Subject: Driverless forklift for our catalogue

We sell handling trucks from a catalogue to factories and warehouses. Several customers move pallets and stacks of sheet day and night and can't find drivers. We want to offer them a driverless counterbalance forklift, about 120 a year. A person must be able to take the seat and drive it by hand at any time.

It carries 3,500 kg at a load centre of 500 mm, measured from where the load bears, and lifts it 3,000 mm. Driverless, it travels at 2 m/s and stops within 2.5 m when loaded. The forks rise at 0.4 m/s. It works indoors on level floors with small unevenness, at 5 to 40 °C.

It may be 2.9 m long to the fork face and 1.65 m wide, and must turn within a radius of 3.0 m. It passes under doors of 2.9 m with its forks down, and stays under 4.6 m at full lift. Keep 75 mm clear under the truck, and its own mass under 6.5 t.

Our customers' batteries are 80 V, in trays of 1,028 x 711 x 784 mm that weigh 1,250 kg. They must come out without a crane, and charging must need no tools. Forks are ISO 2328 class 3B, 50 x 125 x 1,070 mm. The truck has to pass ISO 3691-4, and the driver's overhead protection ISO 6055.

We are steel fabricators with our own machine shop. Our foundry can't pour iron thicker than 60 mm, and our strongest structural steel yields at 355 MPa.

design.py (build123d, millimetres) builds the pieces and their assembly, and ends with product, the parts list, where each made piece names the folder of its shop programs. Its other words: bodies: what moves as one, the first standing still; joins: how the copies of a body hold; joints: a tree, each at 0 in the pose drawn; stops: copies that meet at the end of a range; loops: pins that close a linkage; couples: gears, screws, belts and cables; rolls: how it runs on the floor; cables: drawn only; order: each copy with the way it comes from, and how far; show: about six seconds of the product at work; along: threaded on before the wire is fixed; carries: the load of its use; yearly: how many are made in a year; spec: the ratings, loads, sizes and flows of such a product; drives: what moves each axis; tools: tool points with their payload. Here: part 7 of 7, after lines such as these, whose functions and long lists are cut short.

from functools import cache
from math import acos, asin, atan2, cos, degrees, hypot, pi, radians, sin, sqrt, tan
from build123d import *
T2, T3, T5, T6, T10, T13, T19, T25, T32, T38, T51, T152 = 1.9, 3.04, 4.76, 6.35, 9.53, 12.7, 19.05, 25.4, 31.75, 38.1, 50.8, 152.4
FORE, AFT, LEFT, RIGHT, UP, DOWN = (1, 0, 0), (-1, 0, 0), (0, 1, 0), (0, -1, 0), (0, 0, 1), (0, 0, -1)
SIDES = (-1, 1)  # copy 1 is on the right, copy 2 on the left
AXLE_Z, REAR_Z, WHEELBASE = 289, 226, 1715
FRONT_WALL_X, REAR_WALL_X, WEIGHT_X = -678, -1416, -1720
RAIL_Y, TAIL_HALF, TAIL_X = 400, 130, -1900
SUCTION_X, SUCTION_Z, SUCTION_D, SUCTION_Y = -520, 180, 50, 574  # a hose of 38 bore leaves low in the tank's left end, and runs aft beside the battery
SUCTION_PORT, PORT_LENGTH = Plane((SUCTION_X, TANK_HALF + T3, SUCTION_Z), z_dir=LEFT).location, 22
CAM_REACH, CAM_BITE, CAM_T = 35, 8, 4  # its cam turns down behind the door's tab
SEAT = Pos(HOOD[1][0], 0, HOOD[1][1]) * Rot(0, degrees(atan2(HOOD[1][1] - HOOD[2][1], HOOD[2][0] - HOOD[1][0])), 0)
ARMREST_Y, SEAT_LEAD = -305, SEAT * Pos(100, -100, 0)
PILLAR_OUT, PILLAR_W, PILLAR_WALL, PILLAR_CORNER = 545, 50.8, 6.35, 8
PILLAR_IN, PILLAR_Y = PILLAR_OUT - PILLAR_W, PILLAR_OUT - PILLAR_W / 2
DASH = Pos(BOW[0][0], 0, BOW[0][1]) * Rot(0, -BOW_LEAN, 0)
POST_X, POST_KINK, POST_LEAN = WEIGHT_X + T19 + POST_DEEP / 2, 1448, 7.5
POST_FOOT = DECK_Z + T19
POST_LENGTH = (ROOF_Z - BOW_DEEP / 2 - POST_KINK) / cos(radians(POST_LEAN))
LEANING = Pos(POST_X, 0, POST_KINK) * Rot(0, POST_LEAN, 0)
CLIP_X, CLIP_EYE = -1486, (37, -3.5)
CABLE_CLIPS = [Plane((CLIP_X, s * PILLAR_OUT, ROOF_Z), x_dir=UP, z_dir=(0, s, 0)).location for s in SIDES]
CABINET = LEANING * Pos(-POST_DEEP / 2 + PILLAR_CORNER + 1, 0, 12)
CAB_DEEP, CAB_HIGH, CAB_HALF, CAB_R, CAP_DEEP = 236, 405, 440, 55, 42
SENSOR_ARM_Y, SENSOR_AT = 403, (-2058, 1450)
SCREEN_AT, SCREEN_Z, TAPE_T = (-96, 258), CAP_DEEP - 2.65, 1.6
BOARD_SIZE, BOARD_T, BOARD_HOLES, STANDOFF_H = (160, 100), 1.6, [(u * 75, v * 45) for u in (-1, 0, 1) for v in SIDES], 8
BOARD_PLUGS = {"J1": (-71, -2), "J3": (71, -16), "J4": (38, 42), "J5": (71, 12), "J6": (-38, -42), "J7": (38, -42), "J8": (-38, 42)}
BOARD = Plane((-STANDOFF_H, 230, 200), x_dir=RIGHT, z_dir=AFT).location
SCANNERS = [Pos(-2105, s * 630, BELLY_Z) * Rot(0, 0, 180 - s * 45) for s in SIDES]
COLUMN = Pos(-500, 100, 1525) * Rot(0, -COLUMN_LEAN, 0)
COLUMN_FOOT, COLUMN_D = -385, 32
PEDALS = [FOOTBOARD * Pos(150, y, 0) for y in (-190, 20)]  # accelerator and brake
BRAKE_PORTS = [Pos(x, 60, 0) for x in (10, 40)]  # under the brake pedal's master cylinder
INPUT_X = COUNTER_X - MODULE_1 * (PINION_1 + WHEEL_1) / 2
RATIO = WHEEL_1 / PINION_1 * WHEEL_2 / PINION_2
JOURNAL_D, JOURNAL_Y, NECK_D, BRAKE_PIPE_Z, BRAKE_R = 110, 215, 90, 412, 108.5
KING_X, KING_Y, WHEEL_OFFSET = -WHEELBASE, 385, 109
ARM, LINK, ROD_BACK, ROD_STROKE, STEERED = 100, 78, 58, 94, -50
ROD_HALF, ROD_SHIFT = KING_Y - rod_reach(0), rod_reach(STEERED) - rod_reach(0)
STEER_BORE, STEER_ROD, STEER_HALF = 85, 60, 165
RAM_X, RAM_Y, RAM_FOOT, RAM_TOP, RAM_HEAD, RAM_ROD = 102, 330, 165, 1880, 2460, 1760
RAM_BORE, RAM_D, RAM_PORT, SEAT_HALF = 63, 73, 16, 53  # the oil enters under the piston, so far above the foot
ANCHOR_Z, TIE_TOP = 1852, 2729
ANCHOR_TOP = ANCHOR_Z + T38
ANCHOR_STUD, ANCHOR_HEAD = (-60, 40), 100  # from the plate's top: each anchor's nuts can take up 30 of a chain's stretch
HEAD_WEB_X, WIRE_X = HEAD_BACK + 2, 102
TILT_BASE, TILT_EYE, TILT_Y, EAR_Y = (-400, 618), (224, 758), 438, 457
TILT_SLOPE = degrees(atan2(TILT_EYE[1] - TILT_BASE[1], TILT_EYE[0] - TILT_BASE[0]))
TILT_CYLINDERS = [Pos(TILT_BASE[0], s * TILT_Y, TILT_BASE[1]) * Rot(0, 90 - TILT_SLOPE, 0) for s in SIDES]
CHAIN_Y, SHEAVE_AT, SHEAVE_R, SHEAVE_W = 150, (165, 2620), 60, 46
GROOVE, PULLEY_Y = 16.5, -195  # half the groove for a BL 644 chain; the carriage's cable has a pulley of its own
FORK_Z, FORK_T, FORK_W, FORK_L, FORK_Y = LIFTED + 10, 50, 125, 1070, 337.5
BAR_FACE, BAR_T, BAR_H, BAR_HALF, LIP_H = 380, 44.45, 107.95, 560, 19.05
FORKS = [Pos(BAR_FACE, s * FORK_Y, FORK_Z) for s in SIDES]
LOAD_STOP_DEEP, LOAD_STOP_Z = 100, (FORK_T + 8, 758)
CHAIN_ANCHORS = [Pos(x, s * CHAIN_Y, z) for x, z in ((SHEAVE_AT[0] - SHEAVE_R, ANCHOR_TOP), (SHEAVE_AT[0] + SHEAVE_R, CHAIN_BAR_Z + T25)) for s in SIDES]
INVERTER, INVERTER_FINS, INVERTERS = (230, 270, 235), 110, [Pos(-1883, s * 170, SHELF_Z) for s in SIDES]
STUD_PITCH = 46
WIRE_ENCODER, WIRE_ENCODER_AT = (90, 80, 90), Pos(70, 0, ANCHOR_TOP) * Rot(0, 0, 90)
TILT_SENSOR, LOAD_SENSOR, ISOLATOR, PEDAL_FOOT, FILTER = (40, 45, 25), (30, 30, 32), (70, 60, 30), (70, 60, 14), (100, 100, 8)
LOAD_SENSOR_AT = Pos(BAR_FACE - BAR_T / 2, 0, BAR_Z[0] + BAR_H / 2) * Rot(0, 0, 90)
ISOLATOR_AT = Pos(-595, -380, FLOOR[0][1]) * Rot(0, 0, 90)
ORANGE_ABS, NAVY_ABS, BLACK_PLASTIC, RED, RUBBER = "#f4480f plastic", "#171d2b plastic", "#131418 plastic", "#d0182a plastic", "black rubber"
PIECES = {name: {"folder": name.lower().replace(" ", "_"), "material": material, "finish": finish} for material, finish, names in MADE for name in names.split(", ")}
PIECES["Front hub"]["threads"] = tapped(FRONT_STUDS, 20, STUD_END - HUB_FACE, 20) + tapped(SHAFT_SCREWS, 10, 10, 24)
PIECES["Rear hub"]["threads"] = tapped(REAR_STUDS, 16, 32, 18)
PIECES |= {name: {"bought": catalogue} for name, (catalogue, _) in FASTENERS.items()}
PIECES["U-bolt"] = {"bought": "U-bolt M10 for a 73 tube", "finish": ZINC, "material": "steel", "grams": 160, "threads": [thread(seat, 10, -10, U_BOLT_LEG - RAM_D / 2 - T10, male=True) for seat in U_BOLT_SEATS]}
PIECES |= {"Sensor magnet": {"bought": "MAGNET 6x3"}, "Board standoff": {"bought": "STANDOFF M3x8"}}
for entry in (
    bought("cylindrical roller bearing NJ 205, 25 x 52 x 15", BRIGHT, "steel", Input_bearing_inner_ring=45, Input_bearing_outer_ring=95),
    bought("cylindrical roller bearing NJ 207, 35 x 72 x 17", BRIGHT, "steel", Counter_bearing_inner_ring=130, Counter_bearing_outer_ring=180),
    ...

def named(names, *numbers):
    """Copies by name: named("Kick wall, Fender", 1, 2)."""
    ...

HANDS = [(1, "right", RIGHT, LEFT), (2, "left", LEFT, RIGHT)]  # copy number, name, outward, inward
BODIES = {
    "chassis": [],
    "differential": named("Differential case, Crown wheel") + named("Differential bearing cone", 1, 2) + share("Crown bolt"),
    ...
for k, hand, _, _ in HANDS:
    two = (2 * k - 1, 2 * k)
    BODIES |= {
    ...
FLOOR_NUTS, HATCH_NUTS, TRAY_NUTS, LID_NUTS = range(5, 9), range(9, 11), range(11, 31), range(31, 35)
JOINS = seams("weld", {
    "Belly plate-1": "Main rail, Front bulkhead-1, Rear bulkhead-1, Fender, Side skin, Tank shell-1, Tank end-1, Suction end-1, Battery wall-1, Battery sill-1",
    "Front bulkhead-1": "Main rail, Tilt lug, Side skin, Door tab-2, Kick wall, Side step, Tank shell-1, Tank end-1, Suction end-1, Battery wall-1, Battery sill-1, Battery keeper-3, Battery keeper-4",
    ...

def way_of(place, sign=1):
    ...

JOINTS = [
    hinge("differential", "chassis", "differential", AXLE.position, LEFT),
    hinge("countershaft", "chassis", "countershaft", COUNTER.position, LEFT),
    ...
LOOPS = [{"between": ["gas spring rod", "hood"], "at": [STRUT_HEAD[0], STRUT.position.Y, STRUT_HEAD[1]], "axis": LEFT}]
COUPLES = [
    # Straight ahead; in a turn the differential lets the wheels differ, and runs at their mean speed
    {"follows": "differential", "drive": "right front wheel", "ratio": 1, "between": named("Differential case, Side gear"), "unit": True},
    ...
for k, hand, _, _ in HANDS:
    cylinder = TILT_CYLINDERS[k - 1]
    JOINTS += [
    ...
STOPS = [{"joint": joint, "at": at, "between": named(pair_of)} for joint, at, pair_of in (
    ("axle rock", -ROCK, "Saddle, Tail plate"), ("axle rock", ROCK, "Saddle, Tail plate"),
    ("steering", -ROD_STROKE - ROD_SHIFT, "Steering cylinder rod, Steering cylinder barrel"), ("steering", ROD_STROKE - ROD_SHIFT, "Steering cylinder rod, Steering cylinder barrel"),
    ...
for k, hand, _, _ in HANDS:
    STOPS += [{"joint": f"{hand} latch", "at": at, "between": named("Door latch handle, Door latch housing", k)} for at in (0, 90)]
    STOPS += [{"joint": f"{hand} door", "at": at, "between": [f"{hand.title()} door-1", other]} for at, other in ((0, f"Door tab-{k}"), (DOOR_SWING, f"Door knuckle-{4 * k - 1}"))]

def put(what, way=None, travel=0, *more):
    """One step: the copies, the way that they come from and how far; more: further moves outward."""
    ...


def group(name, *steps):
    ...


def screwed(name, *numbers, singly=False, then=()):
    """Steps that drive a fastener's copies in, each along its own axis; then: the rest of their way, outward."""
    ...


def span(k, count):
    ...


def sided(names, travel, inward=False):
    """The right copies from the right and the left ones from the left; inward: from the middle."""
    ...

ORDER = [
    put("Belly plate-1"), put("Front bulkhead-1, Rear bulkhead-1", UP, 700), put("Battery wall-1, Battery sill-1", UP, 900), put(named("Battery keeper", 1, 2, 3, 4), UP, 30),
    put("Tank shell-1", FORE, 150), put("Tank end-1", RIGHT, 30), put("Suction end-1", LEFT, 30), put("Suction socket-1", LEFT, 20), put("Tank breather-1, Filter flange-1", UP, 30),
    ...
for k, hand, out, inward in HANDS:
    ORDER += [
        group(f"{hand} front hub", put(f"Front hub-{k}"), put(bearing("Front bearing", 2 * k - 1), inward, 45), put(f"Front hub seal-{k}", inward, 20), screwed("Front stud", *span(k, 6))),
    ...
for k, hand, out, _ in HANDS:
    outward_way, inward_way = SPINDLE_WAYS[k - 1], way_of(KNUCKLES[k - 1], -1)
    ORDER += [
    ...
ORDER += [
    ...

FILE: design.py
    group(
        "cabinet", put("Cabinet tray-1"), screwed("Clinch nut", *TRAY_NUTS), put(named("Sensor arm", 1, 2), DOWN, 30), put(named("Lead grommet", 1, 2), way_of(CABINET, -1), 15),
        put(named("Board standoff", 1, 2, 3, 4, 5, 6) + named("Loom grommet", 1, 2), way_of(CABINET * BOARD, -1), 15),
        put("Output board-1, Navigation computer-1, Safety controller-1, Ethernet switch-1", way_of(CABINET * BOARD), 250), screwed("Board screw"), screwed("Controller screw"),
        put("@right cap", RIGHT, 70), put("@left cap", LEFT, 70), screwed("Cap screw"), sided("Rear obstacle sensor", 30), screwed("Sensor bolt"),
    ),
    put("@cabinet", way_of(CABINET * BOARD), 60), *screwed("Cabinet bolt"), group("lid", put("Cabinet lid-1"), screwed("Clinch nut", *LID_NUTS)), put("@lid", (-1, 0, 1), 80), *screwed("Lid screw"),
    put("Beacon base-1, Beacon lens-1, Antenna-1", way_of(CABINET), 20), *screwed("Beacon screw", singly=True),
    # Battery, side covers, doors and bumper
    put("Battery-1", RIGHT, 1250),
    *[group(f"{hand} side cover", put(f"{hand.title()} side cover-1"), put(named("Cover bracket", *span(k, 2)), inward, 80), put(f"Cover spacer-{k}", FORE, 20)) for k, hand, _, inward in HANDS],
    *[put(f"@{hand} side cover", out, 130) for _, hand, out, _ in HANDS],
    *screwed("Front cover screw", singly=True, then=[(-120, 0, 0), (0, 0, -220)]), *screwed("Cover screw", singly=True, then=[(60, 0, 0), (0, 0, -400)]),
    group("gate", put("Battery gate-1"), put("Gate foot-1", AFT, 20), put("Gate foot-2", FORE, 20), put("Door tab-1", RIGHT, 20)), put("@gate", RIGHT, 150), *screwed("Gate bolt", 1, 2), *screwed("Gate bolt", 3, 4, then=[(-70, 0, 0), (0, -200, 0)]),
    *[group(
        f"{hand} door", put(f"{hand.title()} door-1"), put(named("Door knuckle", 4 * k - 2, 4 * k), out, 20), put(named("Door latch housing, Door latch handle", k), out, 25),
        put(f"Door latch nut-{k}", inward, 20), put(f"Door latch cam-{k}", inward, 10), screwed("Cam washer", k), screwed("Cam screw", k),
    ) for k, hand, out, inward in HANDS],
    *[put(f"@{hand} door", UP, CAM_BITE + 0.5, (0, 80 * out[1], 0)) for _, hand, out, _ in HANDS], put(named("Door pin", 1, 2, 3, 4), UP, 60),
    group("bumper", put("Rear bumper-1"), put(named("Side bumper", 1, 2), FORE, 30), put(named("Bumper post", 1, 2), UP, 30), put(named("Safety scanner", 1, 2), UP, 30), screwed("Scanner screw")),
    put("@bumper", DOWN, 250), *screwed("Bumper bolt"), *screwed("Bumper lug screw"), *screwed("Bumper post bolt"),
]


# ---------------------------------------------------------------- cables, hoses and chains
def route(d, finish, *way, radius=0):
    """A cable through corner points, bent at just over three diameters; a name among them is the body that carries the next ones."""
    body, corners = "chassis", []
    for item in way:
        if isinstance(item, str):
            body = item
        else:
            corners.append((body, Vector(item)))
    ways = [(b - a).normalized() for (_, a), (_, b) in zip(corners, corners[1:])]
    through = [(*corners[0], ways[0])]
    for (body, corner), before, after in zip(corners[1:], ways, ways[1:]):
        reach = (radius or 3.1 * d) * tan(radians(before.get_angle(after)) / 2)
        through += [(body, corner - before * reach, before), (body, corner + after * reach, after)] if reach > 0.5 else [(body, corner, before)]
    through.append((*corners[-1], ways[-1]))
    through = [spot for spot, last in zip(through, [None, *through]) if not last or (spot[1] - last[1]).length > 0.5]
    return {"d": d, "finish": finish, "through": [[body, [round(v, 1) for v in at], [round(v, 4) for v in heading]] for body, at, heading in through]}


def within(frame, *points):
    return [(frame * Pos(*p)).position for p in points]


def beside(k, step, *points):
    """The points of the k-th of several cables that run side by side."""
    return [Vector(p) + Vector(step) * k for p in points]


def from_plug(name, out):
    """From a header of the output board, straight out from it."""
    return within(CABINET * BOARD, (*BOARD_PLUGS[name], BOARD_T), (*BOARD_PLUGS[name], out - STANDOFF_H))


def down_the_post(s, x, y):
    """From the cabinet's back through a rear post, and out 330 above its foot."""
    return [*within(LEANING, (x, s * 400, 192), (x, s * PILLAR_Y + y, 192), (x, s * PILLAR_Y + y, 0)), (POST_X + x - 33, s * PILLAR_Y + y, 900), (POST_X + x - 33, s * PILLAR_Y + y / 3, POST_FOOT + 330)]


def up_the_post(s, x):
    return within(LEANING, (x, s * 400, 186), (x, s * PILLAR_Y, 186), (x, s * PILLAR_Y, POST_LENGTH - 70), (x, s * 440, POST_LENGTH - 70))


def past_the_battery(y, rear_z, front_z):
    """Through both bulkheads' windows on the left, from the rear to the front."""
    return [(-1300, y, rear_z), (-900, y, front_z)]


def to_the_front(x, lower):
    """The way of a lead from the switchgear to the room under the floor, so much lower than the loom."""
    return [(x, 480, 792), (x, 553, 634 - lower), *past_the_battery(553, 634 - lower, 332 - lower), (-568, 553, 332 - lower), (-568, 553, 480 - lower), (-568, 340, 480 - lower), (-568, 280, 562 - lower)]


def along_the_bow(s, y):
    return [(x, s * y, z) for x, z in ((-1168, 2320), (-758, 2264), (-560, 2215), (-492, 2150), (-492, 2070), (-420, 1960))]


def over_the_sheave(y, start, end):
    (x, z), r = SHEAVE_AT, SHEAVE_R
    return ["outer mast", (x - r, y, start), "inner mast", (x - r, y, z + r), (x + r, y, z + r), "carriage", (x + r, y, end)]


POWER, LEAD, HOSE, CHAIN = "#e8741c rubber", RUBBER, RUBBER, "blackened steel"


def from_inverter(s, k):
    """From terminal k (B+, B-, U, V, W) down between the inverters, to the window in the weight plate."""
    x, y, z = (INVERTERS[s > 0] * Pos(STUD_PITCH * (2 - k), 0, INVERTER[2])).position
    return [(x, y, z), (x, y, z + 55), (x, s * 22, z + 55), (x, s * 22, 902 - 26 * k), (WEIGHT_X, s * 22, 902 - 26 * k)]


# Looms and hoses are sleeved where they pass a plate's window, and tied to the frame every 300; sleeves and ties aren't drawn
# Supply rails
#   80 V, 600 A: battery - 640 A plug - 600 A fuse - 650 A contactor, on 150 mm2 cable and insulated flat links; from there 70 mm2 to each inverter. The minus returns by the plug.
#   Both motors at their rating draw 577 A; the inverters share a battery current limit of 600 A over CAN.
#   80 V, 15 A: control fuse - isolator (a two-core lead, there and back) - converter and both inverters' key and precharge inputs. With the isolator off, all is dead behind the contactor.
#   24 V, 22 A: the converter - output board in the cabinet (J1, fused) - computer and switch (J4), junction boxes (J5), horn and fans (J7), lamps (J8).
#   24 V, 10 A, switched: the safety controller's relays (J3) feed the board's coil outputs (J6). The four stop boxes have their own leads to it; the armrest's button
#   and the three scanners reach it by the junction boxes. Any of them drops the main contactor, the inverters' enable and the enable valve, and sets the brake.
# Drives and their drivers
#   Traction motor: left inverter (550 A), three phases. Its encoder and the holding brake: front junction box, board output 1.
#   Pump motor: right inverter, three phases. Lift, lower, tilt and steering valves: the valve block's own CAN driver. Enable valve: board output 3; both by the front junction box.
#   Main contactor's coil: board output 2; inverters' enable: output 4; fans: outputs 6 and 7; all by the rear junction box.
#   Horn: front junction box, board output 5. Lamps: roof looms, and beacon: a lead inside the cabinet, board outputs 9 and 10.
#   Driverless, the truck brakes with its motor and then the holding brake; the pedal's drum brakes are for a driver.
#   It travels with the forks 300 up or more, clear of the front scanner's view, and creeps at 0.3 m/s when they are lower.
# Sensors
#   CAN: inverters, steering angle sensors, seat and armrest (rear box); pedals, height encoder, tilt and load sensors (front box). The fork tips' sensors report through the load sensor.
#   Ethernet: lidar, scanners and monitor. Digital inputs: rear obstacle sensors, key switch.
CABLES = [
    # Leaf chains BL 644, 127 kN at break against 19 kN each, drawn round
    *[route(20, CHAIN, *over_the_sheave(s * CHAIN_Y, CHAIN_ANCHORS[0].position.Z + ANCHOR_HEAD, CHAIN_ANCHORS[2].position.Z + ANCHOR_HEAD), radius=SHEAVE_R) for s in SIDES],
    # 80 V
    route(22, POWER, (-1325, -439, 992), (-1325, -439, 1085), (-1470, -439, 1085), (-1570, -350, 1022), (-1651, -350, 1022)),
    route(22, LEAD, (-1325, -314, 992), (-1325, -314, 1065), (-1450, -305, 1065), (-1570, -350, 958), (-1651, -350, 958)),
    route(8, POWER, (-1675, -307.5, 1022), (-1675, -260, 1022)),  # flat link, 8 x 30
    route(8, POWER, (-1675, -220, 978), (-1675, -165, 978)),  # flat link, 8 x 30
    *[route(16, POWER, *from_inverter(s, 0), (-1520 + 20 * s, s * 22, 902), (-1520 + 20 * s, s * 22, 1022), (-1520 + 20 * s, -130, 1022), (-1606, -130, 1022)) for s in SIDES],
    *[route(16, LEAD, *from_inverter(s, 1), (-1580 + 10 * s, s * 22, 876), (-1580 + 10 * s, -350, 940), (-1651, -350, 958)) for s in SIDES],
    *[route(16, POWER, *from_inverter(1, 2 + k), *beside(k, (18, 0, -26), (-1545, 22, 850), (-1545, 430, 850)), (-1545 + 18 * k, 610, 545 + 20 * k), *beside(k, (0, 0, 20), *past_the_battery(610, 545, 270), (-405, 610, 270)),
            *beside(k, (0, 20, 20), (-405, 320, 270), (-405, 320, 540)), (-405, -130, 540 + 20 * k), (INPUT_X, -230 - 25 * k, 540 + 20 * k), (INPUT_X, -230 - 25 * k, AXLE_Z + 160)) for k in range(3)],
    *[route(16, POWER, *from_inverter(-1, 2 + k), (-1660, -22, 850 - 26 * k), (-1585 + 25 * k, -22, 850), (-1585 + 25 * k, -135, 850), (-1585 + 25 * k, -135, 777)) for k in range(3)],
    route(8, POWER, (-1675, -240, 955), (-1675, -240, 922), (-1682, 0, 922), (-1682, 0, 985)),
    route(8, POWER, (-1671, 0, 1022), (-1600, 0, 1022), (-1504, 90, 1022), (-1504, 90, 792), *to_the_front(-1504, 14), (-568, -380, 548), *within(ISOLATOR_AT, (0, 0, -90), (0, 0, 0))),
    route(8, POWER, (-1682, 12, 1022), (-1682, 55, 1022)),
    *[route(5, POWER, (-1671, s * 7, 995), (-1650, s * 7, 995), (-1650, s * 7, 940), (-1745, s * 7, 940), (-1745, s * 60, 940), (-1768, s * 60, 940)) for s in SIDES],
    route(8, LEAD, (-1660, -330, 925), (-1660, -330, 895), (-1660, 90, 895), (-1660, 90, 935)),
    # 24 V and signals: cabinet
    route(10, LEAD, *from_plug("J1", 45), *within(CABINET, (-45, 400, 180)), *down_the_post(1, 18, 12.5), (-1570, PILLAR_Y, POST_FOOT + 330), (-1570, 290, POST_FOOT + 330), (-1570, 290, 1000), (-1665, 290, 1000), (-1665, 245, 1000)),
    route(12, LEAD, *from_plug("J6", 60), *within(CABINET, (-60, 268, 80), (-60, -400, 80), (-60, -400, 180)), *down_the_post(-1, 18, -12.5), (-1575, -PILLAR_Y, POST_FOOT + 330), (-1575, -340, 839), (-1656, -340, 839)),
    *[route(7, LEAD, *from_plug(name, out), *within(CABINET, (-out, 400, 180)), *down_the_post(1, deep, y), (x, PILLAR_Y + y / 3, POST_FOOT + 330), (x, 400, 856), (x, x + 1305, 856), (-1656, x + 1305, 856))
      for name, out, x, deep, y in (("J7", 75, -1590, 6, 12.5), ("J5", 90, -1600, 18, -13.5))],
    route(8, LEAD, *from_plug("J4", 60), *within(CABINET, (-60, 102.5, 242))),
    route(8, LEAD, *from_plug("J4", 52), *within(CABINET, (-52, 192, 315), (-52, -200, 315), (-52, -200, 275))),
    route(8, LEAD, *within(CABINET, (-40, 80, 255), (-40, 80, 305), (-40, -160, 305), (-40, -160, 275))),
    route(8, LEAD, *within(CABINET, (-45, 57.5, 200), (-45, 25, 200))),
    route(8, LEAD, *within(CABINET, (-90, -60, 150), (-90, -60, 105), (-90, -400, 105), (-90, -400, 180)), *down_the_post(-1, 6, -12.5), (-1595, -PILLAR_Y, POST_FOOT + 330), (-1595, -345, 858), (-1656, -345, 858)),
    route(8, LEAD, *within(CABINET, (-45, -85, 200), (-45, -120, 200))),
    route(8, LEAD, *from_plug("J3", 50), *within(CABINET, (-50, 140, 110), (-50, 0, 110), (-50, 0, 150))),
    route(6, LEAD, *from_plug("J8", 128), *within(CABINET, (-128, 268, 340), (-128, -380, 340), (-128, -380, CAB_HIGH))),
    route(5, LEAD, *within(CABINET, (-45, -320, 275), (-45, -320, 310), (-62, -330, 360), (-62, -330, CAB_HIGH))),
    route(6, LEAD, *within(CABINET, (-45, -340, 258), (-45, -370, 258), (-96, -420, 258), (-96, -CAB_HALF - SCREEN_Z, 258))),
    *[route(6, LEAD, *within(CABINET, (-104, -30 + 20 * s, 175), (-206, -30 + 20 * s, 175), (-206, s * 380, 175), (-206, s * 380, -30)), (-1970, s * 392, 1425), (-2030, s * 396, 1465), (-2103, s * SENSOR_ARM_Y, 1482)) for s in SIDES],
    *[route(6, LEAD, *within(CABINET, (-104, -30 + 20 * s, 225), (-150, -30 + 20 * s, 225), (-150, s * 390, 225), (-100, s * 390, 178), (32, s * 390, 178), (32, s * 420, 111)), (-1644, s * 470, 1570), (-1644, s * PILLAR_OUT, 1570)) for s in SIDES],
    # roof
    route(8, LEAD, *from_plug("J8", 60), *within(CABINET, (-60, 400, 220), (-30, 408, 174)), *up_the_post(1, 6), (-1617, 440, 2195), (-1617, 440, 2229)),
    route(8, LEAD, *within(CABINET, (-60, -340, 150), (-60, -408, 150), (-30, -408, 174)), *up_the_post(-1, 6), (-1640, -380, 2205), (-1640, 0, 2205), (-1640, 0, 2400), (-1555, 0, 2470), (-1552, 0, 2500), (-1552, 0, 2523), (-1576, 0, 2548)),
    route(6, LEAD, (-1617, 390, 2258), (-1617, -390, 2258)),
    route(6, LEAD, (-1617, -400, 2288), (-1617, -400, 2351), (-1717, -400, 2351), (-1717, -366, 2351)),
    *[route(6, LEAD, (-1617, s * 475, 2288), (-1617, s * 475, 2341), *within(clip, *[(CLIP_EYE[0], s * v, CLIP_EYE[1]) for v in (-60, 40)]), (-1330, s * 515, 2360), (-1303, s * PILLAR_OUT, 2360)) for s, clip in zip(SIDES, CABLE_CLIPS)],
    *[route(6, LEAD, (-1285, s * PILLAR_OUT, 2355), (-1285, s * 488, 2355), *along_the_bow(s, 488), (-390, s * 480, 1920), (-333, s * 480, 1920)) for s in SIDES],
    *[route(6, LEAD, *within(CABINET, (-104, -30 + 30 * s, 200), (-135, -30 + 30 * s, 200), (-135, s * 394, 200), (-60, s * 394, 188)), *up_the_post(s, 15), (-1400, s * 462, 2270), *along_the_bow(s, 469),
            (-348, s * 469, 1900), (-348, s * 469, 1830), (-300, s * 488, 1700), (-243, s * 484, 1540), (-243, s * 470, 1424), (-243, s * PILLAR_OUT, 1424)) for s in SIDES],
    route(8, LEAD, *within(CABINET, (-55, -340, 200), (-55, -405, 195)), *up_the_post(-1, 12), (-1400, -470, 2270), *along_the_bow(-1, 478), (-400, -330, 1910), (-400, -330, 1800), (-460, -330, 1800)),
    # rear junction box
    route(6, LEAD, (-1670, -260, 875), (-1670, -260, 905), (-1670, -150, 905), (-1670, -150, 955)),
    *[route(6, LEAD, (-1683, -262 + 8 * s, 785), (-1683, -262 + 8 * s, 745), (-1683, s * 6, 745), (-1746, s * 6, 745), (-1746, s * 6, 965), (-1746, s * 100, 965), (-1768, s * 100, 965)) for s in SIDES],
    *[route(5, LEAD, (-1672, -262 + 8 * s, 785), (-1672, -262 + 8 * s, 730), (-1672, s * 6, 730), (-1735, s * 6, 730), (-1735, s * 6, 926), (-1735, s * 130, 926), (-1735, s * 130, 907)) for s in SIDES],
    route(6, LEAD, (-1670, -290, 875), (-1670, -290, 1090), (-1600, -100, 1100), "hood", (-1540, -100, 1140), *within(SEAT_LEAD, (0, 0, -40), (0, 0, 28))),
    route(6, LEAD, "hood", *within(SEAT, (100, -244, 38), (100, ARMREST_Y + 14, 38))),
    *[route(6, LEAD, (-1656, -280 + 8 * s, 800), (-1436, -280 + 8 * s, 800), (-1436, 180, 800), (-1445, 180 + 4 * s, 440), (-1560, s * 180, 440), "steer beam", (-1715, s * 190, 400), (-1715, s * 230, 327), (-1715, s * (KING_Y - 22), 327)) for s in SIDES],
    *[route(8, LEAD, (-1656, -255 + 6 * s, 815), (-1445, -255 + 6 * s, 815), (-1432, 220, 815), (-1452, 218 + 5 * s, 425), (-1580, s * 165, 425), (-1990, s * 165, 440), (-1990, s * 165, 137), (-2040, s * 230, 137), (-2040, s * 560, 137), within(scanner_at, (-50, 0, 25))[0])
      for s, scanner_at in zip(SIDES, SCANNERS)],
    route(12, LEAD, (-1656, -320, 800), (-1492, -320, 792), *to_the_front(-1492, 0), (-568, -260, 562), (-568, -260, 640), (-633, -260, 640)),
    # front junction box
    route(12, LEAD, (-660, -170, 660), (-660, -75, 660)),
    route(6, LEAD, (-653, -290, 660), (-653, -305, 660)),
    route(8, LEAD, (-633, -215, 630), (-490, -215, 630), (-300, 60, 490), (-40, 82, 450), (55, 82, 428), (103, 82, 397), (135, 82, 355), (150, 82, 300), (150, 82, 200), (176, 82, 200)),
    route(8, LEAD, (-633, -200, 630), (-490, -200, 630), (-400, 150, 480), (INPUT_X, 150, 480), (INPUT_X, 150, AXLE_Z + BRAKE_R)),
    *[route(6, LEAD, (-633, -225 + 15 * k, 690), (-590, -225 + 15 * k, 690), *within(pedal_at, (0, 0, -60), (0, 0, 0))) for k, pedal_at in enumerate(PEDALS)],
    route(8, LEAD, (-633, -185, 675), (-480, -185, 675), (-300, -100, 690), (-100, -100, 690), (-20, -200, 600), "outer mast", (45, -270, 640), (45, -270, 1735), (45, -386, 1735), (252.5, -386, 1735)),
    route(8, LEAD, (-633, -200, 675), (-480, -195, 675), (-300, -85, 690), (-100, -85, 690), (-20, -190, 600), "outer mast", (45, -255, 640), (45, -255, 1790), (70, 0, 1790), WIRE_ENCODER_AT.position),
    route(5, LEAD, "outer mast", (45, -45, 1915), (45, PULLEY_Y, 1915), (105, PULLEY_Y, 2010), *over_the_sheave(PULLEY_Y, 2100, 1480)[2:], *within(LOAD_SENSOR_AT, (0, 0, 95), (0, 0, LOAD_SENSOR[2])), radius=SHEAVE_R),
    route(1, "steel", "outer mast", (WIRE_X, 0, ANCHOR_TOP + WIRE_ENCODER[2]), "inner mast", (WIRE_X, 0, TIE_TOP)),  # the height encoder's wire
    # from the fork tips' sensors, up the front of the lower bar
    *[route(4, LEAD, "carriage", *within(fork_at, (8, -s * FORK_W / 2, 120), (8, -s * 85, 120), (8, -s * 85, 350)), *within(LOAD_SENSOR_AT, (s * 60, -30, 20), (s * 60, 0, 20), (s * LOAD_SENSOR[0] / 2, 0, 20))) for s, fork_at in zip(SIDES, FORKS)],
    # hydraulics: suction, pressure and return, lift, tilt and steering; the wheel brakes' pipes come from the pedal's master cylinder
    route(SUCTION_D, HOSE, (-1560, 260, 605), (-1560, SUCTION_Y, 555), *past_the_battery(SUCTION_Y, 555, SUCTION_Z), (SUCTION_X, SUCTION_Y, SUCTION_Z), *within(SUCTION_PORT, (0, 0, PORT_LENGTH))),  # 1.1 m/s at 75 l/min
    route(20, HOSE, (-1560, 260, 670), (-1560, 580, 620), *past_the_battery(580, 620, 305), (-590, 580, 305), (-590, 580, 478), (-590, 340, 478), (-635, 280, 620), (-635, 195, 620)),
    route(20, HOSE, (-640, 60, 590), (-640, 60, 476), (-583, 134, 476)),
    *[route(16, HOSE, (-640, s * 20 - 10, 590), (-640, s * 20 - 10, 520), (-330, s * 20 - 10, 505), (-92, s * RAM_Y, 490), "outer mast", (-92, s * RAM_Y, RAM_FOOT + RAM_PORT), (RAM_X - RAM_D / 2, s * RAM_Y, RAM_FOOT + RAM_PORT)) for s in SIDES],
    *[route(12, HOSE, f"{hand} tilt barrel", *within(cylinder, (-55, -s * 12, 215), (-55, -s * 90, 215)), "chassis", (-340, s * 220, 700), (-480, 60 + s * 88, 676), (-593, 60 + s * 88, 676)) for s, cylinder, (_, hand, _, _) in zip(SIDES, TILT_CYLINDERS, HANDS)],
    *[route(12, HOSE, f"{hand} tilt barrel", *within(cylinder, (-56, 0, 393), (-56, 0, 270), (-56, -s * 70, 240)), "chassis", (-320, s * 200, 725), (-480, 60 + s * 70, 678), (-593, 60 + s * 70, 678)) for s, cylinder, (_, hand, _, _) in zip(SIDES, TILT_CYLINDERS, HANDS)],
    *[route(12, HOSE, *within(COLUMN, (0, y - 100, COLUMN_FOOT - 82), (0, y - 100, COLUMN_FOOT - 150)), *within(DASH, (-12, y, 415), (-12, y, 72)), (-400, y - 40, 678), (-593, y - 40, 678)) for y in (73, 88, 103, 118)],
    *[route(12, HOSE, (-665, 130 + 10 * s, 590), (-665, 130 + 10 * s, 535), (-625, 330, 466 + 11 * s), (-625, 535, 466 + 11 * s), (-625, 535, 290 + 10 * s), *past_the_battery(535, 595 + 10 * s, 290 + 10 * s)[::-1], (-1478, 535, 595 + 10 * s), (-1478, 200 + 10 * s, 595 + 10 * s),
            (-1478, 200 + 10 * s, 400), (-1700, 180 + 8 * s, 400), "steer beam", (-1870, 150, 370), (-1880, s * 128, 300), (-1880, s * 128, REAR_Z), (KING_X - ROD_BACK - STEER_BORE / 2 - 6.5, s * 128, REAR_Z)) for s in SIDES],

    *[route(6, "zinc steel", *within(PEDALS[1] * port, (0, 0, 0), (0, 0, -45)), (-360, s * 350, 780), (-360, s * 350, 500), (-200, s * 350, 490), (0, s * 350, BRAKE_PIPE_Z), (0, s * (RAIL_Y + T19), BRAKE_PIPE_Z)) for s, port in zip(SIDES, BRAKE_PORTS)],
]

PAYLOAD, LOAD_CENTRE = 3500, 500  # kg, mm
BAR, RELIEF, STEER_BAR, STEER_RELIEF = 16, 20, 14, 16  # working and relief pressures in N/mm2
FORK_POINT = [BAR_FACE + FORK_T + LOAD_STOP_DEEP + LOAD_CENTRE, 0, FORK_Z + FORK_T]
TILT_ARM = ((TILT_EYE[1] - AXLE_Z) * cos(radians(TILT_SLOPE)) - TILT_EYE[0] * sin(radians(TILT_SLOPE))) / 1000
LIFT_FORCE, TILT_TORQUE, STEER_FORCE = 2 * BAR * pi / 4 * RAM_BORE**2, 2 * BAR * pi / 4 * (80**2 - 40**2) * TILT_ARM, STEER_BAR * pi / 4 * (STEER_BORE**2 - STEER_ROD**2)

product = {
    "name": "Driverless counterbalance forklift, 3.5 t",
    "yearly": 120,
    "pieces": PIECES,
    "bodies": BODIES,
    "joins": JOINS,
    "joints": JOINTS,
    "stops": STOPS,
    "loops": LOOPS,
    "couples": COUPLES,
    "rolls": {"along": FORE, "wheels": [[f"{hand} {end} wheel", f"{end.title()} tyre-{k}"] for end in ("front", "rear") for k, hand, _, _ in HANDS], "driven_by": "right front wheel"},
    # The motor drives both front wheels, and both cylinders of a pair lift or tilt: each rating is for the two together, though one is named.
    # A cylinder's brake is the valve block's closed load-holding valve
    "drives": [
        {"joint": "right front wheel", "by": named("Traction motor stator, Traction motor rotor"), "rated": round(79 * RATIO * 0.96), "peak": round(260 * RATIO * 0.96), "speed": 400, "brake": True},
        {"joint": "steering", "by": named("Steering cylinder barrel, Steering cylinder rod"), "rated": round(STEER_FORCE), "peak": round(STEER_FORCE * STEER_RELIEF / STEER_BAR), "speed": 60, "brake": True},
        {"joint": "lift", "by": named("Lift cylinder barrel, Lift cylinder rod"), "rated": round(LIFT_FORCE), "peak": round(LIFT_FORCE * RELIEF / BAR), "speed": 200, "brake": True},
        {"joint": "tilt", "by": named("Tilt cylinder barrel, Tilt cylinder rod"), "rated": round(TILT_TORQUE), "peak": round(TILT_TORQUE * RELIEF / BAR), "speed": 4, "brake": True},
    ],
    "tools": [{"on": "Fork-1", "at": FORK_POINT, "payload_kg": PAYLOAD}],
    "carries": [{"on": named("Fork", 1, 2), "newtons": round(PAYLOAD * 9.81)}, {"on": ["Seat-1"], "newtons": 1000}],
    "cables": CABLES,
    "order": ORDER,
    "show": [
        {"move": {"steering": -ROD_SHIFT, "lift": -400}, "seconds": 1.5},
        {"move": {"right front wheel": 150}, "seconds": 1.5},
        {"move": {"lift": 500, "tilt": -5}, "seconds": 2.5},
        {"move": {"right front wheel": 0}, "seconds": 1.5},
    ],
    "spec": {"grams": 5360000, "volts": 80},
}
